**Kick-off: analytical balance, 320 g, 0.1 mg**

Teaching, pharmacy and quality-control laboratories want a plain bench balance between our precision range and the costly automatic instruments. We will build an analytical balance with a draught shield: 320 g capacity, 0.1 mg steps, 3,000 a year. Works cost is to stay below €650. Customers already hold certified weights and check their balances with them.

**Use**
- The pan is at least 80 mm across. It takes weighing boats, paper and vessels up to 180 mm tall.
- The user loads from the left, the right or above, through at least 100 mm of clear opening, and sees the sample throughout. A door should need no more than 3 N.
- 100 g set 25 mm off the middle of the pan may change the reading by 0.5 mg at most.
- Somebody will set a 2 kg bottle on the pan. That must not harm the balance.
- Rooms are at 10 to 30 °C. Benches are up to 0.5° out of level in any direction.
- A 50 ml spill in the chamber must not reach the works. Surfaces are wiped with 70% ethanol.

**Room and weight**
- At most 240 mm wide, 480 mm deep and 380 mm high, with the doors in any position.
- At most 6.5 kg, since one person carries it.

**Connections**
- Our stock 12 V, 1 A adapter with a 5.5 x 2.1 mm barrel plug.
- Nine-pin D-sub serial plug with jack screws 25 mm apart, and a USB type B socket.
- A cable lock that needs an 8 mm hole.

**Making it**
We have machining, sheet-metal work, painting, electronics assembly and a calibration room in house. Regular suppliers cover castings, forgings, plastics, rubber, extrusions, glass, springs, magnets, windings, wire erosion, printing and plating. Tooling is acceptable where this volume repays it.

## Design

**Three million steps from one load**

320 g in steps of 0.1 mg is 3.2 million steps. Full load is 0.32 × 9.81 = 3.14 N, and one step is about 1 µN. Strain gauges on a bending beam would be cheapest, but their creep and noise lie far above one part in three million. I choose force compensation: a coil in a magnet holds the load still, and its current is the reading.

A coil of 600 turns with a mean diameter of 28.1 mm has 53 m of wire. In a gap field that I estimate at 0.39 T it gives 20.7 N/A. Carrying the pan directly, it would need 3.14 / 20.7 = 152 mA, and at about 116 ohms that is 2.7 W of heat inside the cell. So a lever goes between. The link pulls 7 mm from the fulcrum and the coil 83 mm from it, a ratio of 11.9. Full load now changes the current by 13 mA. The lever's own weight offsets the range, so I expect about -3.7 mA empty and +9.3 mA full, or 10 mW at most.

Nothing may rub, so every joint is a leaf hinge 0.1 mm thick. I could screw the cell together from strips and blocks, but clamped joints creep and take hours of setting. Instead pillar, guides, link, lever and fixed end are one block of 7075-T6, milled and tapped while solid, stress-relieved, then parted by wire erosion. It costs machine time but saves fitting, which serves the cost limit.

Two parallel guides, 41 mm apart with hinges 46 mm apart, keep the pillar upright wherever the load stands. They must be parallel to microns, which no cut guarantees. Two screws therefore press, through soft springs, on the tongues that carry the upper guide. I estimate 0.007 mm of hinge movement a turn, so 100 g at 25 mm changes by 100 g × 25 × 0.007 / (41 × 46) = 9 mg a turn. The 0.5 mg limit is then about 20° of screw. The screws are reached through capped wells under the floor plate while the balance reads.

A flag on the lever arm stands between an infrared emitter and a two-element photodiode. Both sit in a fork of the same block, and the beam's stops are drilled in the metal, so no plastic lies in the zero's path.

Temperature decides the magnets. Samarium-cobalt loses about 0.035% per kelvin, which is 0.11 g at full load; neodymium loses about three times that. Even samarium-cobalt needs correcting, so a thermistor sits in the tube through the middle of the magnets. Yoke and pole piece are turned from low-carbon steel and nickel-plated.

**A bottle on the pan**

The pan's support rests on a brass cone that slides on the shaft, held up against a clip by a spring. Compressed 11 mm at 0.61 N/mm, the spring holds 6.7 N, against 4.1 N for pan and full load. Under more, the cone sinks, and the support is meant to land on a collar of the case after 1.5 mm, with about 8 N on the cell. It doesn't get that far: the roof of its socket meets the shaft's end after 0.9 mm, so the 2 kg bottle (19.6 N) and the pan put about 20.6 N on the cell. At the link's narrowest leaf that is 20.6 / (3 × 0.1) = 69 MPa, which 7075 carries at rest, but a bottle set down hard gives more. The shaft is at least 0.6 mm too long.

The same collar keeps out spills. 50 ml spread over the 172 × 159 mm floor is under 2 mm deep, and the collar stands 10 mm above it. The shaft passes inside with no seal to touch it.

**Doors that stay within the bench space**

A hinged side door 180 mm long would swing far beyond 240 mm of width. A lifted one, 243.5 mm tall with its top already at 314 mm, would pass 380 mm long before it cleared a tall vessel. So all three doors slide rearward: the side doors by 122.5 mm, the top door by 134.5 mm. They leave 120 and 130 mm clear. A side pane weighs 0.33 kg, so in a plain groove, with friction around 0.35, it needs 1.1 N. Rollers would add parts and gaps for nothing.

Doors and front pane are 3 mm float glass: it stays clear under ethanol and charges less than acrylic. Panes lap in grooves, without seals. Each handle clamps through a hole to an inner knob, and the knob is also the rear stop.

The front posts are anodised extrusions, each closed round an M3 tie rod that pulls the top frame to the case. One section serves both sides. The rear posts, extruded too, frame a bay for the electronics. Under the chamber the main board would warm the cell from beside it; in the bay its heat, most of the 1.5 W, rises away through a slotted panel.

**Housing**

The base must be stiff, since the cell, feet and shield all refer to it. I estimate about 350 cm³ in its floor and walls. Iron in place of aluminium would add some 1.6 kg and break the 6.5 kg limit. At 3,000 a year a die-casting tool pays, so the base is A380 with 3.5 mm walls, a 4 mm floor, draft and ribs; the cell's seat and the feet's threads are then machined. It stands on three points, a fixed rear foot and two M6 feet in front, so it can't rock.

Upper case, top frame, handles and knobs are moulded ABS. The case needs no slides: all of it follows one pull except the display's leaning screw holes, which are drilled afterwards. The key overlay is polyester for the ethanol. Floor plate, pan and draught ring are stainless, the pan and ring drawn from laser-cut discs. Chamber wall and cell shield are laser-cut sheet, the shield folded to a hood; press tools for those wouldn't pay at this volume. The rear panel is turret-punched.

The cost limit also rules out a motor-driven adjustment weight: customers have their own. Sockets, display glass, switches, level vial, emitter, photodiode, thermistor and fasteners are bought.

**Building it**

The cell is finished on the bench: magnet and coil, arm, optics, shaft and cone, then the tilt trim. It is dowelled and screwed to the base, and the shield goes over it. The upper case gets its display, floor plate, posts, pane and chamber wall, then the top frame with its tie rods. The two halves close, the cables plug into the main board, and the rear panel carries that board into place. Pan support, pan and ring drop in. The doors slide in from behind and get their handles and knobs. Last come corner trim and adjustment with a weight.

**Check against the brief**

- Capacity 320 g: to be tested. By calculation it is reached, but with a low supply and weak magnets at 30 °C I estimate only 9 g to spare, and the gap field is itself an estimate. If it measures lower, the magnets or the coil's current must grow.
- 0.1 mg steps: to be tested. The converter's linearity alone may cost 0.3 mg, three steps, so it must be corrected point by point or a better converter chosen.
- Off-centre load, 0.5 mg: to be tested after trimming.
- Pan: met, 91 mm against 80. Vessels: met, 208 mm against 180 between pan rim and frame at the side doors.
- Openings: met, 120 mm at the sides and 130 mm above, against 100. View of the sample: met, through glass in front, above and on both sides.
- Door force: 1.1 N worked, about 1.4 N to start; to be tested.
- 2 kg bottle: missed. The shaft's end stops the support before the collar does, so the cell takes about 20.6 N instead of 8 N; the shaft must be shortened. Off centre, the bottle also loads the shaft sideways; to be worked out and tested.
- Bench slope: met. The feet rise 4 mm at 313 mm from the rear foot, or 0.7° against 0.5°, and go down further.
- 10 to 30 °C: correction to be tested. At full load 1 mK is worth a step, so the thermistor's resolution and lag must be worked out first.
- Spill: the collar is high enough; the caps and screw holes under the floor plate are to be tested, once the floor screws have sealing rings, which aren't in the model yet. Ethanol on the ABS: to be tested.
- Size: met, 216 mm wide over the handles (limit 240), 338 mm high (380), 422 mm deep with the top door open (480).
- Mass: met, 5.5 kg of 6.5.
- Adapter: met, about 0.13 A of 1 A. Ports met, with jack screws 25 mm apart; the lock's hole is 9 mm for 8.
- Works cost: not costed, so €650 isn't shown; parts and hours must be priced before release. The one-block cell, hand-pushed doors and outside weight are meant to serve it.

Some weak spots stay open. There is no transport lock and no sideways stop for the pan; both must be added, or packing proved to protect the cell. The painted chamber wall isn't earthed and may hold charge; it needs an earth lead. An open side door has its weight only 12 mm inside the end of its track; whether the top groove holds it when its rear end is pressed must be worked out. Opening all three doors moves the centre of mass about 20 mm back towards the single rear foot, so stability on a slope needs a sum and a test.

design.py (build123d, millimetres) builds the pieces and their assembly, and ends with product, the parts list, where each made piece names the folder of its shop programs. Its other words: bodies: what moves as one, the first standing still; joins: how the copies of a body hold; joints: a tree, each at 0 in the pose drawn; after: joints that move first; loose: taken away before the rest moves; lifted: off the floor for this move; stops: copies that meet at the end of a range; springs: their two ends; order: each copy with the way it comes from, and how far; show: about six seconds of the product at work; comes_out: pulls right out; along: threaded on before the wire is fixed; limbs: a latch, tab or flap that bends as part of its piece; carries: the load of its use; yearly: how many are made in a year; spec: the ratings, loads, sizes and flows of such a product; harnesses: wires and cables with their ends, holds and runs, cut to length. Part 1 of 2:

FILE: design.py
"""Analytical balance, 320 g x 0.1 mg, with a one-block force-compensation cell and a glass draught shield."""

import functools
from math import cos, radians, sin, tan

from build123d import *


# Housing
HALF_W, FRONT, REAR, CORNER_R, FRONT_ARC_R = 106.5, -181, 153, 14, 720
SEAM, KINK, SEAM_FALL = 56, -80, 11  # the seam is level behind KINK and falls to the front
WALL, CASE_DRAFT = 2.5, 7
BASE_WALL, BASE_FLOOR, BASE_DRAFT, BASE_REAR_DRAFT = 3.5, 4, 9, 3
BELLY, KEEL, KEEL_W, KEEL_FRONT = 19, 7, 84, -76
RECESS_X, RECESS_Z, RECESS_SIZE, RECESS_DEEP = 41, 35, (60, 34), 3.5
REAR_FOOT_Y = 141
FEET, FOOT_R, FOOT_LOBES, FOOT_TOP, FOOT_BOSS_TOP = [(-82, -161), (82, -161)], 19, 12, 15, 30
FOOT_RIM, SEAT = (7.5, 12.5), (-16.5, 16.5, 59.5, 83)
COLUMNS, COLUMN_TOP = [(-86, -100), (86, -100), (-66, 92), (66, 92)], 51  # case screws
LEDGE, REAR_DECK, DECK, SHOULDER, TRACK = 72.5, 76, 82, 88, 70.5
EYE = (63, 161)
COLLAR_D, COLLAR_TOP = 23, 93

# Key panel: u across, v up the slope from the overlay's rear edge, n out of the face
SLOPE = 17
PANEL = Plane((0, -103, 72), x_dir=(1, 0, 0), z_dir=(0, -sin(radians(SLOPE)), cos(radians(SLOPE))))
OVERLAY_W, OVERLAY_L, OVERLAY_T, OVERLAY_N, EMBOSS = 101, 74, 0.3, -0.3, 0.5
KEYS = {"on": (-56, 14), "cal": (-37.5, 14), "tare": (-10, 32), "unit": (19, 14), "menu": (37.5, 14), "print": (56, 14)}  # u, width
KEY_V, KEY_H, KEY_TRAVEL, SWITCH_H = -59, 12, 0.25, 9.5
SWITCHES = {key: u for key, (u, _) in KEYS.items()} | {"tare left": KEYS["tare"][0] - 10.5, "tare right": KEYS["tare"][0] + 10.5}  # three under the wide key
WINDOW_V, WINDOW, WINDOW_LAP, LCD = -27, (117, 27), 2.5, (122, 33)
LEVEL_UV, LEVEL_WINDOW, LEVEL_D, LEVEL_SEAT, LEVEL_PANE = (84, -54), 12, 14, 46, 19
PCB_T, DISPLAY_N, BOSS_FLOOR = 1.6, OVERLAY_N + EMBOSS - SWITCH_H - 0.05, 4.4
DISPLAY_BOARD = (-72, 72, -65, -1)
DISPLAY_SCREWS = [(-67, -14), (67, -14), (-28, -49.5), (28, -49.5)]

# Draught shield
GLASS, DOOR_X, DOOR_FRONT, DOOR_L, DOOR_TOP, DOOR_PLAY = 3, 91, -73, 180, 314, 0.25
TOP_DOOR_W, TOP_DOOR_FRONT, BED = 87.5, -76, 320.5
HANDLE_Y, HANDLE_Z, HANDLE_L, HANDLE_H, HANDLE_FIN_Y, HANDLE_HOLE, KNOB_D = -56, 109, 43, 14, -2.5, 6, 11
INSERT_HOLE = 3.8  # for a knurled heat-set M3 insert, 4 across
POST = (86.5, 97, -80.5, -70.5)  # front post, x and y
PANE_W, PANE_Y, ROD, POST_TOP = 88.7, -79.2, (92.5, -77), 311
ROD_L, ROD_TOP = 260, 321.5  # a tie rod is run to the end of its blind hole in the frame, and a turn back
BAY_X, BAY_FRONT, BAY_KNEE, BAY_REAR_X, BAY_REAR, PORT = 90, 84, 114.5, 74.5, 134, (78, 110)
FRAME_W, FRAME_FRONT, FRAME_REAR, FRAME_R, BEVEL, INNER_BEVEL = 100.5, -84, 108, 1.5, 7, (3, 1.5)
FRAME_LOW, FRAME_STEP, FRAME_EAVE, FRAME_TOP, CAP_D = 308, 314.5, 321, 327, 10.5
DOOR_ROOF, GUIDE_RIBS = DOOR_TOP + 0.75, (-55, -19, 17, 53)
WALL_Y, WALL_W, WALL_T = 85.7, 87.6, 1.5
POST_LIP = 72  # of a rear post: it laps the side door, and stops the knob while the door's weight is still on the track
DOOR_TRAVEL, TOP_TRAVEL = (y - HANDLE_Y - KNOB_D / 2 for y in (POST_LIP, BAY_FRONT))
FLOOR_W, FLOOR_T, FLOOR_Y, FLOOR_SKIRT = 86, 1, (-75.8, -66, 83.6), 6.8  # y: front, start of the skirts, rear
FLOOR_SCREWS = [(-19, 0), (19, 0)]  # under the pan; they earth floor and ring to the cell's shield
RING_PEGS = [(58 * sin(radians(a)), 58 * cos(radians(a))) for a in (0, 120, 240)]
FLOOR_HOLES = [(0, 0, COLLAR_D + 0.6)] + [(x, y, 3.8) for x, y in FLOOR_SCREWS + RING_PEGS]

# Rear panel, in x and z
PANEL_W, PANEL_Z, PANEL_R, SHEET, PANEL_HOLE = 71.5, (83, 312.5), 2, 1, 3.6
VENT, VENT_X, VENT_Z = (32, 2.5), (-40, 0, 40), (166, 176, 253, 263, 273, 283)
PANEL_SCREWS = [(x, z) for x in (-67, 67) for z in (95.5, 132, 286)]
PORT_Z, DISH, DISH_R, DISH_DEEP = 131.5, (108, 22), 8, 3
DSUB_X, DSUB_PITCH, USB_X, SPACER_X, JACK = 31.5, 25, -2.5, -17, (-47, 110)
MAIN_Y, MAIN_BOARD = 115, (-59, 59, 95, 191)
CELL_WAY, DISPLAY_WAY, WAY, WAY_RIM = (30, 106), (-52, 106), (7, 20), 4  # each just passes a cable's plug
SEAL, SEAL_T, SEAL_HOLE, SEAL_SLIT = (16, 28), 4, 2.5, 1
STANDOFFS = [(x, z) for x in (-54, 54) for z in (100, 186)]

# Pan and ring: the upper face as (r, z)
PAN_T, RING_T = 0.6, 0.5
SUPPORT_R, SUPPORT_FLAT, SUPPORT_T, SUPPORT_TOP, SUPPORT_LAND = 44.4, 44, 1.6, 98, 94.5
FLOOR_TOP = DECK + FLOOR_T
PAN_LINE = [(0, SUPPORT_TOP + PAN_T), (35, SUPPORT_TOP + PAN_T), (41.5, 100), (45.5, 100), (45.5, 93)]
RING_LINE = [(51, 96), (53.5, 96), (61, FLOOR_TOP + 1.4), (61, FLOOR_TOP + 0.1)]

# Overload guard. The spring holds the cone against its clip with 6.7 N; pan and full load weigh 4.1 N.
SHAFT_D, SHAFT_STUD, SHAFT_FLANGE, SHAFT_TOP, TOMMY_Z = 10, 8, 70.5, 95.5, 68.2
STEM_D, CLIP_GROOVE, CONE_BORE, CONE_TAIL, CONE_SHOULDER = 4.95, (3.2, 0.7), 5, (3.5, 74.5), 85.5
CONE = ((5.5, 86.5), (4.1, 93.5))  # r, z
PAN_SPRING = {"wire": 0.7, "outer": 9, "active_coils": 6, "free_length": 26, "fitted_length": CONE_SHOULDER - SHAFT_FLANGE}
CONE_TRAVEL = CONE_TAIL[1] - SHAFT_FLANGE

# Weighing cell, in y and z
CELL_W, CELL_FRONT, CELL_REAR, CELL_LOW, CELL_TOP = 30, -8, 141, 20, 66
FIXED_END, SHELF, PEDESTAL_Y, PEDESTAL = 81, 26, 128, 64
HINGE, NOTCH, SLOT, LEAF_L, KNOCK_GAP = 0.1, 4, 2, 4, 0.3
GUIDE_Y, GUIDE_Z, LINK_Y, LINK_LOW = (11, 57), (22.5, 63.5), 14, 33.5
FULCRUM = (21, 46)  # the lever hangs from it, level with its centre of mass, so that tilt doesn't move the zero
LEVER_LOW, LEVER_TOP, LEVER_END, TONGUE_LOW, TONGUE_NECK = 36.8, 48, 53, 55, 75  # middles of the slots round lever and tongues
LINK_SIDE = HINGE / 2 + SLOT
LEAVES = [(LINK_Y, LINK_LOW), (LINK_Y, FULCRUM[1]), FULCRUM]
CELL_SLOTS = [((11, 60), (58, 60), SLOT), ((11, 26), (58, 26), SLOT),  # free the guides
              ((LINK_Y - LINK_SIDE + 0.5, LINK_LOW), (LINK_Y - LINK_SIDE + 0.5, FULCRUM[1]), 1),  # free the link
              ((LINK_Y + LINK_SIDE - 0.5, 26), (LINK_Y + LINK_SIDE - 0.5, FULCRUM[1]), 1),
              ((LINK_Y + LINK_SIDE + 0.2, LEVER_LOW), (LEVER_END, LEVER_LOW), SLOT), ((LEVER_END, LEVER_LOW), (LEVER_END, LEVER_TOP), SLOT),  # free the lever
              ((FULCRUM[0] + (HINGE + SLOT) / 2, LEVER_TOP), (LEVER_END, LEVER_TOP), SLOT),
              ((58, 60), (58, TONGUE_LOW), SLOT), ((58, TONGUE_LOW), (TONGUE_NECK, TONGUE_LOW), SLOT),  # leave the tongues that carry the upper guide on necks
              ((TONGUE_NECK, TONGUE_LOW), (TONGUE_NECK, 62), SLOT),
              ((1.5, 31), (1.5, 45), 11)]  # lightens the pillar
CELL_SLOTS += [((y + s * (HINGE + SLOT) / 2, z - LEAF_L / 2), (y + s * (HINGE + SLOT) / 2, z + LEAF_L / 2), SLOT) for y, z in LEAVES for s in (-1, 1)]
# Two fine cuts free the lever's nose, and catch it in a knock before the fulcrum yields
CELL_SLOTS += [((y, FULCRUM[1]), (y, 60), KNOCK_GAP) for y in (LINK_Y - LINK_SIDE + KNOCK_GAP / 2, FULCRUM[0] - LINK_SIDE + KNOCK_GAP / 2)]
WAIST = (5, 12)  # blind holes from both sides narrow the link's leaves to 3
SPLIT = 6  # milled slots (from, to, floor) part the fulcrum into two strips, the left tongue from the right, and the sensor's fork
SPLITS = [((-9.5, FULCRUM[0] + 2.2), (9.5, FULCRUM[0] + 2.2), FULCRUM[1] - 3.5), ((0, FIXED_END + 4), (0, GUIDE_Y[1] - 2), TONGUE_LOW), ((0, CELL_REAR + 4), (0, PEDESTAL_Y - 4), 55)]
FLANK, FLANK_LOW, FLANK_R = 14, 35, 9  # the fixed end is narrowed where the arm passes
# Corner load: each screw presses its tongue down through a spring, which moves the guide's hinge by 0.007 a turn
TONGUE_RISE = 0.02  # the hinge is cut so much too high
CORNER_SCREWS, CORNER_SEAT, CORNER_TAP = [(-8.5, 65), (8.5, 65)], 58, 44
CORNER_SPRING = {"wire": 0.9, "outer": 5.4, "active_coils": 4, "free_length": 10.4, "fitted_length": 9}
GUIDE_HINGES = [(y, GUIDE_Z[0]) for y in GUIDE_Y] + [(GUIDE_Y[0], GUIDE_Z[1]), (GUIDE_Y[1], GUIDE_Z[1] + TONGUE_RISE)]
CELL_NOTCHES = [(y, z + s * (NOTCH + HINGE) / 2) for y, z in GUIDE_HINGES for s in (-1, 1)]
CELL_SCREWS, CELL_DOWELS = [(x, y) for x in (-9, 9) for y in (66, 76)], [(0, 64), (0, 78)]
DOWEL_TIGHT, DOWEL_FREE, DOWEL_L, DOWEL_HOLE = 2.98, 3.02, 8, 9  # reamed for ISO 2338 pins of 3
ARM_SCREWS, ARM_DOWELS = [(35, 42.5), (42, 42.5)], [(29, 42.5), (48, 42.5)]
ARM_T, ARM_Z, ARM_Y, TAIL_W = 1.5, 58, (25.5, 82.5, 112), 4
MAGNET_Y, YOKE_D, YOKE_BORE, YOKE_H, YOKE_FLOOR, YOKE_TAP, COVER_T = 104, 44, 32, 21, 5, 7, 3
MAGNET_D, MAGNET_H, POLE_D, POLE_H, FILLER_T = 22, 4, 24, 7.5, 0.5  # the filler is chosen to close the gap under the covers
TUBE_D, TUBE_WALL, TUBE_TOP, TUBE_SEAT, MAGNET_BORE = 4, 0.4, 46.8, 4.03, 4.3  # the tube centres yoke and stack on the block, and holds the thermistor
YOKE_HOLES = [(s * 19 * sin(radians(30)), t * 19 * cos(radians(30))) for s in (-1, 1) for t in (-1, 1)]
CARRIER_BORE, CARRIER_D, COIL_BORE, COIL_D, COIL_Z, BRIDGE_W = 25.2, 26.5, 26.6, 29.6, (36, 42), 6
COVER_TOP = SHELF + YOKE_H + COVER_T
STOP_Y, STOP_GAP, TRIM_Y = 125.5, 0.3, 86.5
BEAM, BEAM_D, CAN_SEAT, CAN_LEADS, LEAD_PITCH = (131.5, ARM_Z + ARM_T / 2), 2.5, (4.8, 7), 2.5, 1.5  # the flag stands in the middle of two stops drilled in the block
SENSOR_BOARD, SENSOR_SCREWS = (-40, 20, 125, 142), [(-9, 137.5), (9, 137.5)]
TERMINALS = [(FULCRUM[0] + 1, FULCRUM[1] + s * 5.5) for s in (-1, 1)]  # on the lever and above it: the coil's current crosses at the fulcrum
SHIELD_T, SHIELD_W, SHIELD_TOP, SHIELD_RIM, SHIELD_FOOT, SHIELD_Y = 1.5, 43, 71, 52, 57, (-18, 144.5)
SHIELD_RELIEF, SHIELD_GAP = 2 * SHIELD_T + 0.8, 0.5  # at its corners
SHIELD_SCREWS = [(x, y) for x in (-SHIELD_RIM, SHIELD_RIM) for y in (0, 124)]
SHIELD_HOLES = [(0, 0, 14)] + [(x, y, d) for places, d in ((CORNER_SCREWS, 8), (SHIELD_SCREWS, 3.8), (FLOOR_SCREWS, 4.2)) for x, y in places]
# Both north poles face the pole piece; seen from above, the coil runs anticlockwise from its DRIVE lead.
COIL_TURNS, COIL_WIRE = 600, 0.1
LEVER_SWING = 0.16  # degrees each way, to the stop

UP = (Align.CENTER, Align.CENTER, Align.MIN)
DOWN = (Align.CENTER, Align.CENTER, Align.MAX)


def rect(x0, x1, y0, y1):
    return [(x0, y0), (x1, y0), (x1, y1), (x0, y1)]


def around(at, size):
    return rect(at[0] - size[0] / 2, at[0] + size[0] / 2, at[1] - size[1] / 2, at[1] + size[1] / 2)


def both_sides(half):
    """An outline from its right half."""
    return half + [(-x, y) for x, y in reversed(half)]


def on_panel(u, v, n=0):
    return PANEL.from_local_coords((u, v, n))


def stack(*levels):
    """A ruled loft through (outline, z) levels."""
    return Solid.make_loft([Wire.make_polygon([(x, y, z) for x, y in outline]) for outline, z in levels], ruled=True)


def grown(outline, by):
    """An anticlockwise outline with each side moved outward."""
    normals = [Vector(b[1] - a[1], a[0] - b[0]).normalized() for a, b in zip(outline, outline[1:] + outline[:1])]
    moves = [(m + n) * (by / (1 + m.dot(n))) for m, n in zip(normals[-1:] + normals, normals)]
    return [(x + m.X, y + m.Y) for (x, y), m in zip(outline, moves)]


def prism(outline, z0, z1, draft=0):
    """An outline drawn at z0 and carried to z1, narrowing by the draft."""
    return stack((outline, z0), (grown(outline, -abs(z1 - z0) * tan(radians(draft))), z1))


def pin(at, d, z0, z1, draft=0):
    """A round boss or hole, d across at z0, narrowing by the draft toward z1."""
    plane, h = Plane((*at, z0), z_dir=(0, 0, 1 if z1 > z0 else -1)), abs(z1 - z0)
    return Solid.make_cone(d / 2, d / 2 - h * tan(radians(draft)), h, plane) if draft else Solid.make_cylinder(d / 2, h, plane)


def turned(profile):
    """A closed (r, z) profile revolved about z."""
    with BuildPart() as body:
        with BuildSketch(Plane.XZ):
            with BuildLine():
                Polyline(*profile, close=True)
            make_face()
        revolve()
    return body.part


def sheet_section(line, thickness, radius):
    """The section of a sheet that lies to the right of the line, which is rounded by the radius."""
    with BuildSketch() as section:
        with BuildLine():
            FilletPolyline(*line, radius=radius)
            offset(amount=thickness, side=Side.RIGHT)
        make_face()
    return section.sketch


def plate(outline, thickness, holes=(), radius=0):
    """A flat piece with round holes (x, y, d)."""
    with BuildPart() as flat:
        with BuildSketch() as blank:
            Polygon(*outline, align=None)
            if radius:
                fillet(blank.vertices(), radius)
            for x, y, d in holes:
                with Locations((x, y)):
                    Circle(d / 2, mode=Mode.SUBTRACT)
        extrude(amount=thickness)
    return flat.part


def bowed(half_w, length, corner):
    """A plan from y = 0 forward, with the housing's bowed front."""
    with BuildSketch() as plan:
        Rectangle(2 * half_w, length, align=(Align.CENTER, Align.MAX))
        with Locations((0, FRONT_ARC_R - length + 0.01)):
            Circle(FRONT_ARC_R, mode=Mode.INTERSECT)
        fillet(plan.vertices().group_by(Axis.Y)[0], corner)
    return plan.face()


def hull(start, rise, draft, inset=0, rear_draft=None):
    """The housing's plan, carried from start to rise above the seam and leaning in by the draft."""
    fronts, rears = [], []
    for h in (start, rise):
        run = h if rise > 0 else -h
        side, back = inset + run * tan(radians(draft)), inset + run * tan(radians(rear_draft or draft))
        level = Pos(0, KINK, SEAM + h)
        nose = bowed(HALF_W - side, (KINK - FRONT - side) / cos(radians(SEAM_FALL)), CORNER_R - inset)
        fronts.append((level * Rot(X=SEAM_FALL) * nose).outer_wire())
        with BuildSketch() as tail:
            Rectangle(2 * (HALF_W - side), REAR - back - KINK, align=(Align.CENTER, Align.MIN))
            fillet(tail.vertices().group_by(Axis.Y)[-1], CORNER_R - inset)
        rears.append((level * tail.face()).outer_wire())
    return Solid.make_loft(fronts, ruled=True).fuse(Solid.make_loft(rears, ruled=True))


# ---------------------------------------------------------------- housing

def base_form(inside):
    """The base's outer body, or the room in it."""
    wall, floor = (BASE_WALL, BASE_FLOOR) if inside else (0, 0)
    with BuildPart() as form:
        add(prism(rect(-120, 120, -200, 200), BELLY + floor, 70))
        add(prism(rect(floor - KEEL_W - 1, KEEL_W + 1 - floor, KEEL_FRONT + floor, 200), BELLY + floor, KEEL + floor, 6))
        add(hull(3 if inside else 0, -52, BASE_DRAFT, wall, BASE_REAR_DRAFT), mode=Mode.INTERSECT)
        rim = form.edges().filter_by(lambda e: abs(e.center().Z - BELLY - floor) + e.bounding_box().size.Z < 0.01)
        fillet([e for e in rim if abs(e.center().X) > KEEL_W + 2 or e.center().Y < KEEL_FRONT - 5], 1.5 if inside else 3)
    return form.part


def rear_recess(x):
    """One of the two shallow panels in the rear wall; it runs on outward."""
    with BuildPart() as recess:
        with BuildSketch(Plane.XZ.offset(-(REAR + 1))):
            with Locations((x, RECESS_Z)):
                RectangleRounded(RECESS_SIZE[0] + 1, RECESS_SIZE[1] + 1, 4.5)
        extrude(amount=RECESS_DEEP + 2, taper=12)
    return recess.part


@functools.cache
def base_outside():
    with BuildPart() as body:
        add(base_form(False))
        add(turned([(0, 0), (2.5, 0), (4, 1.5), (4.5, KEEL + 1), (0, KEEL + 1)]).moved(Pos(0, REAR_FOOT_Y)))
        add([rear_recess(-RECESS_X), rear_recess(RECESS_X)], mode=Mode.SUBTRACT)
        add([pin(at, 9.4, COLUMN_TOP - 3, 0, -1.5) for at in COLUMNS], mode=Mode.SUBTRACT)  # screw wells
        add(prism(rect(-13.5, 13.5, 61.5, 80.5), CELL_LOW - 4, 0, -3), mode=Mode.SUBTRACT)  # under the cell's seat
    return body.part


@functools.cache
def make_base():
    with BuildPart() as room:
        add(base_form(True))
        with BuildPart(mode=Mode.SUBTRACT):
            add([pin(at, 14.4, COLUMN_TOP, 0, -1.5) for at in COLUMNS])
            add([pin(at, 12, FOOT_BOSS_TOP, 0, -2) for at in FEET])
            add([pin(at, 8, CELL_LOW, 0, -2) for at in SHIELD_SCREWS])
            add(prism(rect(*SEAT), CELL_LOW, 0, -3))
            add([prism(rect(-100, 100, y - 1, y + 1), CELL_LOW - 4, 0, -2) for y in (-40, 30, 110)])
            add([prism(rect(x - 1, x + 1, KEEL_FRONT - 5, 160), CELL_LOW - 4, 0, -2) for x in (-28, 28)])
            add(prism(rect(-90, 90, REAR - RECESS_DEEP - 3.5, 160), SEAM - 2, 0, -1))  # backs the recesses
        fillet(room.faces().group_by(Axis.Z)[0].edges(), 1)
        rim = prism(rect(-SHIELD_RIM - 1.5, SHIELD_RIM + 1.5, SHIELD_Y[0], 160), CELL_LOW, 0, -2)  # closes the cell's shield below
        add(rim - prism(rect(1.5 - SHIELD_RIM, SHIELD_RIM - 1.5, SHIELD_Y[0] + 3, 170), CELL_LOW, 0, 2), mode=Mode.SUBTRACT)
    with BuildPart() as base:
        add(base_outside())
        add(hull(-1, 2, CASE_DRAFT, 1.8))  # the tongue that locates the case
        add(room.part, mode=Mode.SUBTRACT)
        add([pin(at, 4.9, COLUMN_TOP, COLUMN_TOP - 4, 2) for at in COLUMNS], mode=Mode.SUBTRACT)
        add([pin(at, 6, FOOT_BOSS_TOP, 0) for at in FEET], mode=Mode.SUBTRACT)  # M6
        add([pin(at, 4.5, CELL_LOW, CELL_LOW - 5) for at in CELL_SCREWS], mode=Mode.SUBTRACT)
        add([pin(at, DOWEL_FREE, CELL_LOW, CELL_LOW - 5) for at in CELL_DOWELS], mode=Mode.SUBTRACT)
        add([pin(at, 2.5, CELL_LOW, CELL_LOW - 9) for at in SHIELD_SCREWS], mode=Mode.SUBTRACT)
    return base.part


def make_foot():
    with BuildPart() as foot:
        add(turned([(0, 0), (3, 0), (4.5, 1), (7.4, 5), (7.7, 11.5), (FOOT_R - 2.4, 10), (FOOT_R - 2.2, FOOT_RIM[0]), (FOOT_R, FOOT_RIM[0]), (FOOT_R - 0.15, FOOT_RIM[1]),
                    (6.2, FOOT_TOP - 0.7), (6, FOOT_TOP), (0, FOOT_TOP)]))
        lobe = prism(rect(FOOT_R - 1, FOOT_R + 1.6, -2.3, 2.3), FOOT_RIM[0], FOOT_RIM[1] - 0.5, 3)
        with PolarLocations(0, FOOT_LOBES):
            add(lobe)
        add(make_foot_bolt(), mode=Mode.SUBTRACT)
    return foot.part


def case_form(w):
    """The upper case's outer body (w = 0), or the room under its wall w."""
    knee = on_panel(0, 9.5)
    nose = on_panel(0, -100)
    side = [(nose.Y, 0), (170, 0), (170, REAR_DECK), (80, REAR_DECK), (77, LEDGE), (-68, LEDGE), (-71, SHOULDER), (-87.5, SHOULDER), (knee.Y, knee.Z), (nose.Y, nose.Z)]
    bay = both_sides([(BAY_X + 0.3, BAY_FRONT - 0.3), (BAY_X + 0.3, BAY_KNEE + 0.1), (BAY_REAR_X + 0.2, BAY_REAR + 0.3), (61.5, BAY_REAR + 0.3), (61.5, BAY_REAR - 4)])
    with BuildPart() as hump:  # the raised deck behind the bay
        add(stack((rect(3 * w - 90, 90 - 3 * w, 100, 149 - 1.5 * w), REAR_DECK - w), (rect(w / 2 - 74, 74 - w / 2, 100, 143 - w / 2), DECK - w)))
        add(prism(grown(bay, w), REAR_DECK - w, SHOULDER, -2), mode=Mode.SUBTRACT)
    with BuildPart() as form:
        with BuildSketch(Plane.YZ) as profile:
            Polygon(*grown(side, -w), align=None)
            fillet(profile.vertices().sort_by_distance((knee.Y, knee.Z, 0))[0], 9 + w)
        extrude(amount=120, both=True)
        add(hull(-3 if w else 0, 50, CASE_DRAFT, w), mode=Mode.INTERSECT)
        if not w:
            tops = form.faces().filter_by(lambda f: f.normal_at().Z > 0.2 and abs(f.normal_at().X) < 0.01 and f.bounding_box().size.X > 190)
            fillet([e for e in tops.edges() if sum(e in f.edges() for f in tops) == 1], 1.5)
        add(prism(rect(-POST[1] - 0.3 - w, POST[1] + 0.3 + w, POST[2] - 0.3 - w, -60), DECK - w, 95, -2), mode=Mode.SUBTRACT)
        add(prism(rect(w - 84, 84 - w, POST[2] + 2, BAY_FRONT - 0.4 - w), DECK - w, LEDGE - w - 1, -2))  # carries the floor plate
        add(hump.part)
        for x in (DOOR_X, -DOOR_X - GLASS):
            add(prism(grown(rect(x - DOOR_PLAY, x + GLASS + DOOR_PLAY, DOOR_FRONT - 0.2, 170), w), TRACK - w, DECK + 0.5, -1), mode=Mode.SUBTRACT)
    return form.part


def overlay_outline(play=0):
    with BuildSketch() as outline:
        add(bowed(OVERLAY_W + play, OVERLAY_L + 2 * play, 11 + play).moved(Pos(0, play)))
        fillet(outline.vertices().group_by(Axis.Y)[-1], 3 + play)
    return outline.face()


def panel_pocket(face, n, depth=8):
    """A face of the key panel at the depth n, carried straight up."""
    return Solid.extrude(PANEL.offset(n) * face, (0, 0, depth))


def panel_field(u, v, width, height):
    return Pos(u, v) * Face.make_rect(width, height)


def display_boss(u, v, d=7.4, n=DISPLAY_N):
    """It stands along the mould's pull; its end is square to the leaning board."""
    middle = on_panel(u, v, DISPLAY_N + 3)
    return pin((middle.X, middle.Y), d, middle.Z - 5, middle.Z + 8, -1).split(PANEL.offset(n))


LEVEL_AT = (on_panel(*LEVEL_UV).X, on_panel(*LEVEL_UV).Y)


@functools.cache
def case_outside():
    with BuildPart() as body:
        add(case_form(0))
        add([pin((0, 0), COLLAR_D, DECK, COLLAR_TOP, 1), *[pin(at, 3, DECK, DECK + 3.5, 3) for at in RING_PEGS]])
        add(prism(rect(-85.5, 85.5, WALL_Y + WALL_T + 0.2, WALL_Y + WALL_T + 2), REAR_DECK, DECK, 1))  # a kerb turns spills aside behind the chamber wall
        add([prism(grown(around(at, WAY), 1.8), REAR_DECK, REAR_DECK + WAY_RIM, 1) for at in (CELL_WAY, DISPLAY_WAY)])
        for at in CORNER_SCREWS:  # capped wells under the floor plate lead a key to the corner-load screws
            add([pin(at, CAP_D, DECK, DECK - 2.5), pin(at, 9, SHIELD_TOP + 0.5, DECK - 1, -1)], mode=Mode.SUBTRACT)
        with BuildSketch(Plane.XY.offset(SEAM)):  # the security eye
            with Locations(EYE):
                Circle(9.5)
                Rectangle(19, 10, align=(Align.CENTER, Align.MAX))
        extrude(amount=4, taper=3)
        for x in (EYE[0] - 7.9, EYE[0] + 7.9):
            add(stack((rect(x - 1.2, x + 1.2, 150.5, EYE[1]), SEAM + 3.5), (rect(x - 0.9, x + 0.9, 150.5, 151.3), SEAM + 15)))
        add(pin(EYE, 9, SEAM, SEAM + 5, -3), mode=Mode.SUBTRACT)
        add(panel_pocket(overlay_outline(0.3), OVERLAY_N, 1), mode=Mode.SUBTRACT)
        add(panel_pocket(panel_field(0, WINDOW_V, *(s + 2 * WINDOW_LAP + 1 for s in WINDOW)), OVERLAY_N - 1), mode=Mode.SUBTRACT)
        add(pin(LEVEL_AT, LEVEL_D + 0.2, LEVEL_SEAT, 70, -1), mode=Mode.SUBTRACT)
        add(panel_pocket(Pos(*LEVEL_UV) * Face(Wire.make_circle(LEVEL_PANE / 2 + 0.5)), OVERLAY_N - 1), mode=Mode.SUBTRACT)
        add([display_boss(u, v, 4, DISPLAY_N + BOSS_FLOOR) for u, v in DISPLAY_SCREWS], mode=Mode.SUBTRACT)  # cores the bosses
    return body.part


@functools.cache
def make_case():
    with BuildPart() as room:
        add(case_form(WALL))
        add(hull(-3, 2.3, CASE_DRAFT, 1.5))  # rebate for the base's tongue
        with BuildPart(mode=Mode.SUBTRACT):
            add([pin(at, 8, COLUMN_TOP, 90, -0.6) for at in COLUMNS])
            add([pin((s * ROD[0], ROD[1]), 8, TRACK - WALL, 90, -1) for s in (-1, 1)])
            add(pin(LEVEL_AT, LEVEL_D + 4.2, LEVEL_SEAT - 2, 70, -1))
            add([pin(at, 13.4, SHIELD_TOP + 0.5, 90, -1) for at in CORNER_SCREWS])
            add([display_boss(u, v) for u, v in DISPLAY_SCREWS])
    with BuildPart() as case:
        add(case_outside())
        add(room.part, mode=Mode.SUBTRACT)
        with BuildPart(mode=Mode.SUBTRACT):
            add(panel_pocket(panel_field(0, WINDOW_V - 0.5, *WINDOW), -WALL - 0.5))
            add([panel_pocket(panel_field(u, KEY_V - 0.9, w + 2.5, KEY_H + 3), -WALL - 0.5) for u, w in KEYS.values()])
            add([PANEL * pin(at, 1.8, DISPLAY_N, DISPLAY_N + BOSS_FLOOR) for at in DISPLAY_SCREWS])
            add([pin((x, y), 3.45, COLUMN_TOP, (REAR_DECK if y > 0 else LEDGE) - WALL, 0.5) for x, y in COLUMNS])
            add([pin((s * ROD[0], ROD[1]), 3.7, TRACK - WALL, DECK, 0.5) for s in (-1, 1)])
            add([pin((s * PORT[0], PORT[1]), 4.6, 70, REAR_DECK) for s in (-1, 1)])
            add(pin((0, 0), COLLAR_D - 4, DECK - WALL, COLLAR_TOP, 1))
            add([pin(at, 3.4, DECK - WALL, DECK) for at in FLOOR_SCREWS])
            add([prism(around(at, WAY), REAR_DECK - WALL, REAR_DECK + WAY_RIM, 1) for at in (CELL_WAY, DISPLAY_WAY)])
    return case.part


def key_fields():
    """The six keys are embossed."""
    with BuildPart() as fields:
        for u, w in KEYS.values():
            with BuildSketch():
                with Locations((u, KEY_V)):
                    RectangleRounded(w + 2 * EMBOSS, KEY_H + 2 * EMBOSS, 1 + EMBOSS)
            extrude(amount=EMBOSS, taper=45)
    return fields.part


def make_overlay():
    with BuildPart() as overlay:
        with BuildSketch():
            add(overlay_outline())
            with Locations((0, WINDOW_V)):
                RectangleRounded(*WINDOW, 1.5, mode=Mode.SUBTRACT)
            with Locations(LEVEL_UV):
                Circle(LEVEL_WINDOW / 2, mode=Mode.SUBTRACT)
        extrude(amount=OVERLAY_T)
        add(key_fields().moved(Pos(Z=OVERLAY_T)))
        add(key_fields(), mode=Mode.SUBTRACT)
    return overlay.part


WINDOW_OUTLINE = grown(rect(-WINDOW[0] / 2, WINDOW[0] / 2, -WINDOW[1] / 2, WINDOW[1] / 2), WINDOW_LAP)


def make_window():
    return plate(WINDOW_OUTLINE, 1, radius=1)


def make_seal():
    """Slit foam that closes a cable's way against draughts and dust"""
    with BuildPart() as seal:
        with BuildSketch():
            Rectangle(*SEAL)
            Circle(SEAL_HOLE / 2, mode=Mode.SUBTRACT)
            Rectangle(SEAL[0], SEAL_SLIT, align=(Align.MIN, Align.CENTER), mode=Mode.SUBTRACT)
        extrude(amount=SEAL_T)
    return seal.part


# ---------------------------------------------------------------- draught shield

def front_post_section():
    x0, x1, y0, y1 = POST
    with BuildSketch() as section:
        Polygon(*rect(*POST), align=None)
        fillet(section.vertices().group_by(Axis.X)[-1], 1)
        Polygon(*rect(x0, PANE_W + 0.3, PANE_Y - 0.2, PANE_Y + GLASS + 0.2), align=None, mode=Mode.SUBTRACT)
        Polygon(*rect(DOOR_X - 0.4, DOOR_X + GLASS + 0.4, DOOR_FRONT, y1), align=None, mode=Mode.SUBTRACT)
        with Locations((ROD[0], y0)):
            Rectangle(3.4, 0.8, mode=Mode.SUBTRACT)
        with Locations(ROD):  # for the tie rod
            Circle(1.8, mode=Mode.SUBTRACT)
    return section.face()


def make_front_post():
    with BuildPart() as post:
        extrude(front_post_section(), amount=POST_TOP - DECK, dir=(0, 0, 1))
    return post.part


def rear_post_section(side):
    x, y, rebate = BAY_X, BAY_FRONT, BAY_REAR - SHEET
    outline = [(x - 4, y), (x - 2, y), (x - 2, POST_LIP), (x, POST_LIP), (x, BAY_KNEE), (BAY_REAR_X, BAY_REAR), (PANEL_W + 0.3, BAY_REAR), (PANEL_W + 0.3, rebate),
               (62, rebate), (62, rebate - 3), (75, rebate - 3), (x - 2, BAY_KNEE - 0.7), (x - 2, y + 5), (x - 4, y + 5), (x - 4, WALL_Y + WALL_T + 0.2),
               (x - 2, WALL_Y + WALL_T + 0.2), (x - 2, WALL_Y - 0.2), (x - 4, WALL_Y - 0.2)]
    with BuildSketch() as section:
        Polygon(*outline, align=None)
        with Locations(PORT):  # screw port on a web
            Circle(3.7)
            Rectangle(x - PORT[0] - 1, 2, align=(Align.MIN, Align.CENTER))
            Circle(1.7, mode=Mode.SUBTRACT)
            Rectangle(5, 1.7, align=(Align.MAX, Align.CENTER), mode=Mode.SUBTRACT)
    return section.face() if side > 0 else section.face().mirror(Plane.YZ)


def make_rear_post(side):
    with BuildPart() as post:
        extrude(rear_post_section(side).moved(Pos(Z=REAR_DECK)), amount=FRAME_LOW - REAR_DECK, dir=(0, 0, 1))
        with Locations(Plane.XZ.offset(-BAY_REAR)):
            with Locations(*[at for at in PANEL_SCREWS if at[0] * side > 0]):
                Hole(1.2, 5)
    return post.part


BAY = both_sides([(BAY_X, BAY_FRONT), (BAY_X, BAY_KNEE), (BAY_REAR_X, BAY_REAR)])
BED_W, LIP_X, LIP_Z = TOP_DOOR_W + 0.4, TOP_DOOR_W - 2.2, BED + GLASS + 0.5


def lips(z):
    """Two lips hold the top door down at the rear: their plan, carried up or down from their underside."""
    right = [(BED_W + 0.3, 86.5), (BED_W + 0.3, FRAME_REAR - 0.5), (LIP_X, FRAME_REAR - 0.5), (LIP_X, 92)]
    return [prism(plan, LIP_Z, z, 1 if z > LIP_Z else -1) for plan in (right, [(-x, y) for x, y in reversed(right)])]


def frame_plan(inset, rear_inset):
    return rect(inset - FRAME_W, FRAME_W - inset, FRAME_FRONT + inset, FRAME_REAR - rear_inset)


@functools.cache
def frame_outside(wells=True):
    with BuildPart() as body:
        for levels in ([(0, 0, FRAME_STEP), (0.2, 0.15, FRAME_EAVE), (BEVEL, 0.3, FRAME_TOP)], [(1.15, 0.15, FRAME_LOW), (1, 0, FRAME_STEP)]):
            plans = [Wire.make_polygon([(x, y, z) for x, y in frame_plan(*insets)]) for *insets, z in levels]
            add(Solid.make_loft([plan.fillet_2d(FRAME_R, plan.vertices()) for plan in plans], ruled=True))
        add([prism(BAY, FRAME_STEP, z, 1) for z in (FRAME_LOW, BED)])
        add(prism(rect(-BED_W, BED_W, TOP_DOOR_FRONT, FRAME_REAR + 5), BED, FRAME_TOP, -1), mode=Mode.SUBTRACT)
        add(lips(FRAME_TOP))
        run, fall = INNER_BEVEL
        add(stack((rect(-BED_W, BED_W, TOP_DOOR_FRONT + run, BAY_REAR), FRAME_TOP - fall), (rect(-BED_W - run, BED_W + run, TOP_DOOR_FRONT, BAY_REAR), FRAME_TOP)), mode=Mode.SUBTRACT)
        for s in (-1, 1) if wells else ():  # screw wells with seats for their caps
            add([pin((s * PORT[0], PORT[1]), CAP_D, BED, BED - 2.5), pin((s * PORT[0], PORT[1]), 9, FRAME_LOW + 3, BED - 1, -1)], mode=Mode.SUBTRACT)
    return body.part


@functools.cache
def make_frame():
    low, ceiling, cheek = FRAME_LOW - 1, BED - WALL, DOOR_X - DOOR_PLAY
    with BuildPart() as room:
        add(stack((frame_plan(3.2, 2), low), (frame_plan(3.45, 2.25), FRAME_EAVE - 1), (frame_plan(8, 2.4), FRAME_TOP - 2.7)))
        with BuildPart(mode=Mode.SUBTRACT):
            add(prism(rect(-cheek, cheek, PANE_Y + GLASS + 0.25, 120), DOOR_ROOF, low, 1))  # the side doors run along this wall
            add(prism(rect(-cheek, cheek, PANE_Y + GLASS + 0.25, 120), DOOR_ROOF, ceiling, -1))
            add(prism(rect(-cheek - 0.15, cheek + 0.15, TOP_DOOR_FRONT - 2.4, 120), ceiling, FRAME_TOP, -1))
            add([prism(rect(x - 0.6, x + 0.6, ROD[1], 120), DOOR_ROOF, FRAME_TOP, -0.6) for x in (-DOOR_X - 2.2, DOOR_X + 2.2)])  # an unbroken roof over each
            add([prism(rect(-110, 110, y - 0.7, y + 0.7), low, FRAME_TOP, -0.6) for y in GUIDE_RIBS])  # guide their outer faces
            add([prism(rect(x - 0.7, x + 0.7, FRAME_FRONT, PANE_Y + GLASS + 1), POST_TOP, FRAME_TOP, -0.6) for x in (-50, 50)])  # hold the front pane down
            add([pin((s * ROD[0], ROD[1]), 7.6, POST_TOP, FRAME_TOP, -0.6) for s in (-1, 1)])
        add(prism(rect(-BED_W - 0.4, BED_W + 0.4, PANE_Y + GLASS + 2.3, BAY_FRONT + 0.2), low, ceiling, 1))
        add(prism(grown(BAY, -1.8), low, ceiling, 1))
        add([pin((s * PORT[0], PORT[1]), 13.4, FRAME_LOW, BED, -1) for s in (-1, 1)], mode=Mode.SUBTRACT)
    with BuildPart() as frame:
        add(frame_outside())
        add(room.part, mode=Mode.SUBTRACT)
        add(prism(rect(-85.6, 85.6, BAY_FRONT + 0.25, WALL_Y - 0.05), FRAME_LOW + 0.5, FRAME_LOW - 8, 0.6))  # apron over the chamber wall
        with BuildPart(mode=Mode.SUBTRACT):
            add(prism(rect(-84, 84, -72, BAY_FRONT), ceiling, BED))  # the opening under the top door
            add(lips(low))  # windows under the lips
            notch = prism(rect(-PANEL_W - 0.4, PANEL_W + 0.4, BAY_REAR - 2.2, 140), low, PANEL_Z[1] + 0.3, 1)  # for the rear panel
            add(notch.fillet(PANEL_R, notch.edges().group_by(Axis.Z)[-1].sort_by(SortBy.LENGTH)[:2]))
            for s in (-1, 1):
                x = s * (DOOR_X + GLASS / 2)
                add(prism(rect(x - GLASS / 2 - DOOR_PLAY, x + GLASS / 2 + DOOR_PLAY, DOOR_FRONT - 0.2, 120), DOOR_ROOF, low, -1))
                edge = x + s * (GLASS / 2 + DOOR_PLAY)
                add([prism([(edge, y - 0.4), (edge + 0.9, y + 1), (edge - 0.9, y + 1)], DOOR_ROOF, low, -1) for y in GUIDE_RIBS])  # lead-ins
                add(prism(grown(rect(*sorted((s * POST[0], s * POST[1])), *POST[2:]), 0.2), FRAME_LOW, POST_TOP))
                add([pin((s * ROD[0], ROD[1]), INSERT_HOLE, POST_TOP, POST_TOP + 5), pin((s * ROD[0], ROD[1]), 3.4, POST_TOP, ROD_TOP + 0.5, 0.5)])
                add(pin((s * PORT[0], PORT[1]), 4.6, low, FRAME_LOW + 3))
    return frame.part


def make_cap():
    """Pressed into its seat; six crush ribs keep it tight."""
    r = CAP_D / 2 + 0.03
    with BuildPart() as cap:
        add(turned([(r - 1.2, 0), (r - 0.3, 0), (r, 0.3), (r, 2.3), (0, 2.3), (0, 1.1), (r - 1.25, 1.1)]))
        rib = turned([(0, 0), (0.2, 0), (0.5, 0.3), (0.5, 2.3), (0, 2.3)])
        with PolarLocations(r - 0.38, 6, start_angle=30):
            add(rib)
    return cap.part


# Each pane: its outline and its holes
PANE = rect(-PANE_W, PANE_W, DECK, POST_TOP - 0.8), []
SIDE_DOOR = rect(DOOR_FRONT, DOOR_FRONT + DOOR_L, TRACK, DOOR_TOP), [(HANDLE_Y, HANDLE_Z, HANDLE_HOLE)]
TOP_DOOR = rect(-TOP_DOOR_W, TOP_DOOR_W, TOP_DOOR_FRONT, FRAME_REAR - 2), [(0, HANDLE_Y, HANDLE_HOLE)]


def make_glass(outline, holes):
    return plate(outline, GLASS, holes, 1)


def handle_cores():
    return [prism(rect(x, x + 12, HANDLE_FIN_Y - 1.3, HANDLE_FIN_Y + 1.3), 0, 8, 3) for x in (-18.5, 6.5)] + [pin((0, 0), INSERT_HOLE, 0, 5.5)]


def make_handle():
    """A crowned fin with a boss on its rear face; z = 0 lies on the glass."""
    half, fin_y = HANDLE_L / 2, HANDLE_FIN_Y
    with BuildPart() as handle:
        with BuildSketch(Plane.XZ) as profile:
            with BuildLine():
                Polyline((1.5 - half, HANDLE_H - 2), (-half, 0), (half, 0), (half - 1.5, HANDLE_H - 2))
                ThreePointArc((half - 1.5, HANDLE_H - 2), (0, HANDLE_H), (1.5 - half, HANDLE_H - 2))
            make_face()
            fillet(profile.vertices().group_by(Axis.Y)[-1], 2.5)
        extrude(amount=8, both=True)
        add(prism(rect(-30, 30, fin_y - 3, fin_y + 3), 0, HANDLE_H + 1, 4), mode=Mode.INTERSECT)
        fillet(handle.edges().filter_by(lambda e: e.center().Z > 1 and e.bounding_box().size.X > 0.1), 0.8)
        for y, r, z in ((0, 5.3, 0), (-1.3, 2.5, HANDLE_H - 4.5)):
            with BuildSketch(Plane((0, y, z))):
                Circle(r)
        loft()
        add(handle_cores(), mode=Mode.SUBTRACT)
    return handle.part


def make_knob():
    """Its spigot lines the hole in the glass and backs the handle's insert; z = 0 lies on the glass."""
    r, spigot = KNOB_D / 2, HANDLE_HOLE / 2 - 0.1
    with BuildPart() as knob:
        add(turned([(0, -7), (r - 0.8, -7), (r - 0.15, -6.3), (r, 0), (spigot, 0), (spigot - 0.05, GLASS - 0.05), (0, GLASS - 0.05)]))
        add(make_knob_bolt(), mode=Mode.SUBTRACT)
    return knob.part


WALL_OUTLINE = rect(-WALL_W, WALL_W, REAR_DECK, FRAME_LOW - 0.8)


def make_chamber_wall():
    return plate(WALL_OUTLINE, WALL_T, radius=1)


# Cut-outs of the standard sockets: nine-pin D-sub, USB type B, 5.5 x 2.1 barrel
DSUB_CUT = [(DSUB_X + x, PORT_Z + z) for x, z in both_sides([(8.8, -5.7), (10.8, 5.7)])]  # IEC 60807-3 shell E, mounted from behind
DSUB_R, USB_CUT, JACK_CUT = 3, (12.8, 11.8), (10.6, 12.1)
DISH_HOLES = [(DSUB_X - DSUB_PITCH / 2, PORT_Z), (DSUB_X + DSUB_PITCH / 2, PORT_Z), (SPACER_X, PORT_Z)]


def make_rear_panel():
    """z = 0 is the outer face, and z points into the bay."""
    with BuildPart() as panel:
        add(plate(rect(-PANEL_W, PANEL_W, *PANEL_Z), SHEET, [(x, z, PANEL_HOLE) for x, z in PANEL_SCREWS], PANEL_R))
        for z, mode in ((SHEET, Mode.ADD), (0, Mode.SUBTRACT)):
            with BuildSketch(Plane.XY.offset(z)):
                with Locations((0, PORT_Z)):
                    RectangleRounded(DISH[0] + 2 * DISH_DEEP, DISH[1] + 2 * DISH_DEEP, DISH_R + DISH_DEEP)
            extrude(amount=DISH_DEEP, taper=45, mode=mode)
        with BuildSketch() as cuts:
            Polygon(*DSUB_CUT, align=None)
            fillet(cuts.vertices(), DSUB_R)
            with Locations(*[(x, z) for x in VENT_X for z in VENT_Z]):
                SlotOverall(*VENT)
            with Locations(*DISH_HOLES):
                Circle(1.6)
            with Locations((USB_X, PORT_Z)):
                Rectangle(*USB_CUT)
            with Locations(JACK):
                Rectangle(*JACK_CUT)
        extrude(amount=DISH_DEEP + SHEET, mode=Mode.SUBTRACT)
    return panel.part


FLOOR_TONGUE = FLOOR_W - 2 * FLOOR_T - 0.5


def make_floor_plate():
    line = [(-FLOOR_W, FLOOR_TOP - FLOOR_SKIRT), (-FLOOR_W, FLOOR_TOP), (FLOOR_W, FLOOR_TOP), (FLOOR_W, FLOOR_TOP - FLOOR_SKIRT)]
    with BuildPart() as floor:
        with BuildSketch(Plane.XZ.offset(-FLOOR_Y[2])):
            add(sheet_section(line, FLOOR_T, 2 * FLOOR_T))
        extrude(amount=FLOOR_Y[2] - FLOOR_Y[1], dir=(0, -1, 0))
        add(prism(rect(-FLOOR_TONGUE, FLOOR_TONGUE, *FLOOR_Y[:2]), DECK, FLOOR_TOP))
        add([pin((x, y), d, DECK, FLOOR_TOP) for x, y, d in FLOOR_HOLES], mode=Mode.SUBTRACT)
    return floor.part


def drawn_shell(line, thickness):
    with BuildPart() as shell:
        with BuildSketch(Plane.XZ):
            add(sheet_section(line, thickness, 2))
        revolve()
    return shell.part


def make_pan():
    return drawn_shell(PAN_LINE, PAN_T)


def make_ring():
    return drawn_shell(RING_LINE, RING_T)


# ---------------------------------------------------------------- weighing cell

def cone_r(z):
    (r0, z0), (r1, z1) = CONE
    return r0 + (r1 - r0) * (z - z0) / (z1 - z0)


def make_pan_support():
    top, under, hub = SUPPORT_TOP, SUPPORT_TOP - SUPPORT_T, CONE[0][1] + 0.5
    with BuildPart() as support:
        add(turned([(0, top), (SUPPORT_R - 0.3, top), (SUPPORT_R, under), (12.5, SUPPORT_LAND), (8, SUPPORT_LAND), (7.4, SUPPORT_LAND - 0.6),
                    (7.1, hub), (cone_r(hub), hub), (cone_r(under), under), (0, under)]))
        split(bisect_by=Plane.YZ.offset(SUPPORT_FLAT), keep=Keep.BOTTOM)  # a flat for the gate
    return support.part

def make_pan_shaft():
    tip, stem, (groove_d, groove_w) = CELL_TOP - SHAFT_STUD, STEM_D / 2, CLIP_GROOVE
    with BuildPart() as shaft:
        add(turned([(0, tip), (1.5, tip), (2, tip + 0.5), (2, CELL_TOP - 1.5), (1.5, CELL_TOP - 1.5), (1.5, CELL_TOP), (SHAFT_D / 2, CELL_TOP),  # M4
                    (SHAFT_D / 2, SHAFT_FLANGE), (stem, SHAFT_FLANGE), (stem, SHAFT_TOP - 0.3), (stem - 0.3, SHAFT_TOP), (0, SHAFT_TOP)]))
        add(make_tube(SHAFT_D, groove_d, CONE[1][1], CONE[1][1] + groove_w), mode=Mode.SUBTRACT)  # DIN 6799
        with Locations((0, 0, TOMMY_Z)):
            Cylinder(1, SHAFT_D, rotation=(0, 90, 0), mode=Mode.SUBTRACT)
    return shaft.part


def make_pan_cone():
    (tail, low), (wide, _), (_, top) = CONE_TAIL, *CONE
    return turned([(CONE_BORE / 2, low), CONE_TAIL, (tail, CONE_SHOULDER), (wide, CONE_SHOULDER), *CONE, (CONE_BORE / 2, top)])


def make_spring(spring):
    return make_tube(spring["outer"], spring["outer"] - 2 * spring["wire"], 0, spring["fitted_length"])


YOKE_SCREWS = [(x, MAGNET_Y + y) for x, y in YOKE_HOLES if x * y > 0]


def cell_cuts():
    with BuildSketch() as cuts:
        for a, b, width in CELL_SLOTS:
            SlotCenterPoint(((a[0] + b[0]) / 2, (a[1] + b[1]) / 2), b, width)
        with Locations(*CELL_NOTCHES):
            RectangleRounded(NOTCH, NOTCH, 1)
    return cuts.sketch


def on_sides(places):
    """Places (y, z) on the block's left and right faces, with z pointing out."""
    return [Plane((s * CELL_W / 2, y, z), x_dir=(0, s, 0), z_dir=(s, 0, 0)).location for s in (-1, 1) for y, z in places]


@functools.cache
def make_cell_block():
    """Pillar, two guides, link, lever and fixed end, parted by slots and joined by leaf hinges."""
    with BuildPart() as block:
        with BuildSketch(Plane.YZ):
            Polygon((CELL_FRONT, CELL_LOW), (CELL_REAR, CELL_LOW), (CELL_REAR, PEDESTAL), (PEDESTAL_Y, PEDESTAL), (PEDESTAL_Y, SHELF),
                    (FIXED_END, SHELF), (FIXED_END, CELL_TOP), (CELL_FRONT, CELL_TOP), align=None)
            add(cell_cuts(), mode=Mode.SUBTRACT)
        extrude(amount=CELL_W / 2, both=True)
        for a, b, floor in SPLITS:
            with BuildSketch(Plane.XY.offset(floor)):
                SlotCenterPoint(((a[0] + b[0]) / 2, (a[1] + b[1]) / 2), b, SPLIT)
            extrude(amount=CELL_TOP - floor, mode=Mode.SUBTRACT)
        with BuildSketch(Plane.XY.offset(FLANK_LOW)):
            for x in (-FLANK - FLANK_R, FLANK + FLANK_R):
                SlotCenterPoint((x, FIXED_END), (x, LEVER_END + 1), 2 * FLANK_R)
        extrude(amount=CELL_TOP - FLANK_LOW, mode=Mode.SUBTRACT)
        with BuildPart(mode=Mode.SUBTRACT):
            add([pin(at, 4, CELL_LOW, CELL_LOW + 10) for at in CELL_SCREWS] + [pin(at, 3.3, CELL_LOW, CELL_LOW + 12) for at in CELL_SCREWS])  # M4
            add([pin((0, 0), 4, CELL_TOP, CELL_TOP - 10), pin((0, 0), 3.3, CELL_TOP, CELL_TOP - 12)])  # M4
            add([pin(at, d, CELL_TOP, z) for at in CORNER_SCREWS for d, z in ((SPLIT, CORNER_SEAT), (3.4, TONGUE_LOW), (3, CORNER_TAP), (2.5, CORNER_TAP - 2))])  # M3
            add([pin(at, 3.4, CELL_LOW, SHELF) for at in YOKE_SCREWS] + [pin((0, MAGNET_Y), TUBE_SEAT, CELL_LOW, SHELF)])
            add([pin(at, d, PEDESTAL, PEDESTAL - h) for at in SENSOR_SCREWS for d, h in ((3, 8), (2.5, 10))])  # M3
            add([pin(at, DOWEL_TIGHT, CELL_LOW, CELL_LOW + DOWEL_HOLE) for at in CELL_DOWELS])
            for places, d, depth in ((ARM_SCREWS, 3, 8), (ARM_SCREWS, 2.5, 10), (ARM_DOWELS, DOWEL_FREE, DOWEL_HOLE), ([BEAM], BEAM_D, CELL_W / 2)):
                add([side * pin((0, 0), d, 0, -depth) for side in on_sides(places)])
            for places, (d, depth) in ((LEAVES[:2], WAIST), ([BEAM], CAN_SEAT)):
                add([side * turned([(0, -depth - 0.3 * d), (d / 2, -depth), (d / 2, 0), (0, 0)]) for side in on_sides(places)])
    return block.part


ARM_X = CELL_W / 2 + ARM_T
ARM_TOP, BLADE_LOW, BLADE_TOP = ARM_Z + ARM_T, COVER_TOP + 1, ARM_Z - ARM_T - 0.5
ARM_BLADE = [(ARM_Y[2], BLADE_LOW), (ARM_Y[1] + 3, BLADE_LOW), (ARM_Y[1] - 3, LEVER_LOW + 1), (ARM_Y[0], LEVER_LOW + 1), (ARM_Y[0], LEVER_TOP - 1),
             (LEVER_END + 4, LEVER_TOP - 1), (LEVER_END + 13, BLADE_TOP), (ARM_Y[1], BLADE_TOP)]  # y, z
ARM_TAIL = [(TAIL_W / 2, ARM_Y[2]), (TAIL_W / 2, BEAM[0] + 3)]


def make_lever_arm():
    """Two blades, pinned and screwed to the lever, reach past the fixed end to the coil; the tail is stop tab and flag."""
    with BuildPart() as arm:
        with BuildSketch(Plane.XZ.offset(-ARM_Y[2])):
            add(sheet_section([(-ARM_X, LEVER_LOW), (-ARM_X, ARM_TOP), (ARM_X, ARM_TOP), (ARM_X, LEVER_LOW)], ARM_T, 2 * ARM_T))
        extrude(amount=ARM_Y[2] - ARM_Y[0], dir=(0, -1, 0))
        with BuildSketch(Plane.YZ):
            Polygon(*reversed(ARM_BLADE + [(ARM_Y[1], ARM_TOP), (ARM_Y[2], ARM_TOP)]), align=None)
            for places, d in ((ARM_SCREWS, 3.4), (ARM_DOWELS, DOWEL_FREE)):
                with Locations(*places):
                    Circle(d / 2, mode=Mode.SUBTRACT)
        extrude(amount=ARM_X, both=True, mode=Mode.INTERSECT)
        add(prism(both_sides(ARM_TAIL), ARM_Z, ARM_TOP))
        add([pin((0, y), 3.2, ARM_Z, ARM_TOP) for y in (TRIM_Y, MAGNET_Y)], mode=Mode.SUBTRACT)
    return arm.part


def make_yoke():
    with BuildPart() as yoke:
        add(turned([(TUBE_SEAT / 2, 0), (YOKE_D / 2, 0), (YOKE_D / 2, YOKE_H), (YOKE_BORE / 2, YOKE_H), (YOKE_BORE / 2, YOKE_FLOOR), (TUBE_SEAT / 2, YOKE_FLOOR)]))
        for d, depth in ((3, YOKE_TAP), (2.5, YOKE_TAP + 2)):  # M3, for the covers above and the block below
            add([pin(at, d, YOKE_H, YOKE_H - depth) for at in YOKE_HOLES] + [pin((x, y), d, 0, depth) for x, y in YOKE_HOLES if x * y > 0], mode=Mode.SUBTRACT)
    return yoke.part


def make_disc(d, h, bore=0):
    with BuildPart() as disc:
        Cylinder(d / 2, h, align=UP)
        if bore:
            Hole(bore / 2)
    return disc.part


def cover_outline():
    """Half a disc, notched for the carrier's legs and the coil's leads."""
    with BuildSketch() as half:
        Circle(YOKE_D / 2)
        split(bisect_by=Plane.YZ.offset(0.1))
        with GridLocations(0, COIL_BORE + 0.4, 1, 2):
            RectangleRounded(BRIDGE_W + 5, 5, 1, mode=Mode.SUBTRACT)
        with Locations(*YOKE_HOLES):
            Circle(1.6, mode=Mode.SUBTRACT)
    return half.face()


def make_yoke_cover():
    with BuildPart() as cover:
        extrude(cover_outline(), amount=COVER_T, dir=(0, 0, 1))
    return cover.part


BRIDGE_LOW, CARRIER_LOW, CARRIER_RIM = ARM_Z - 4, COIL_Z[0] - 0.8, COIL_Z[1] + 2
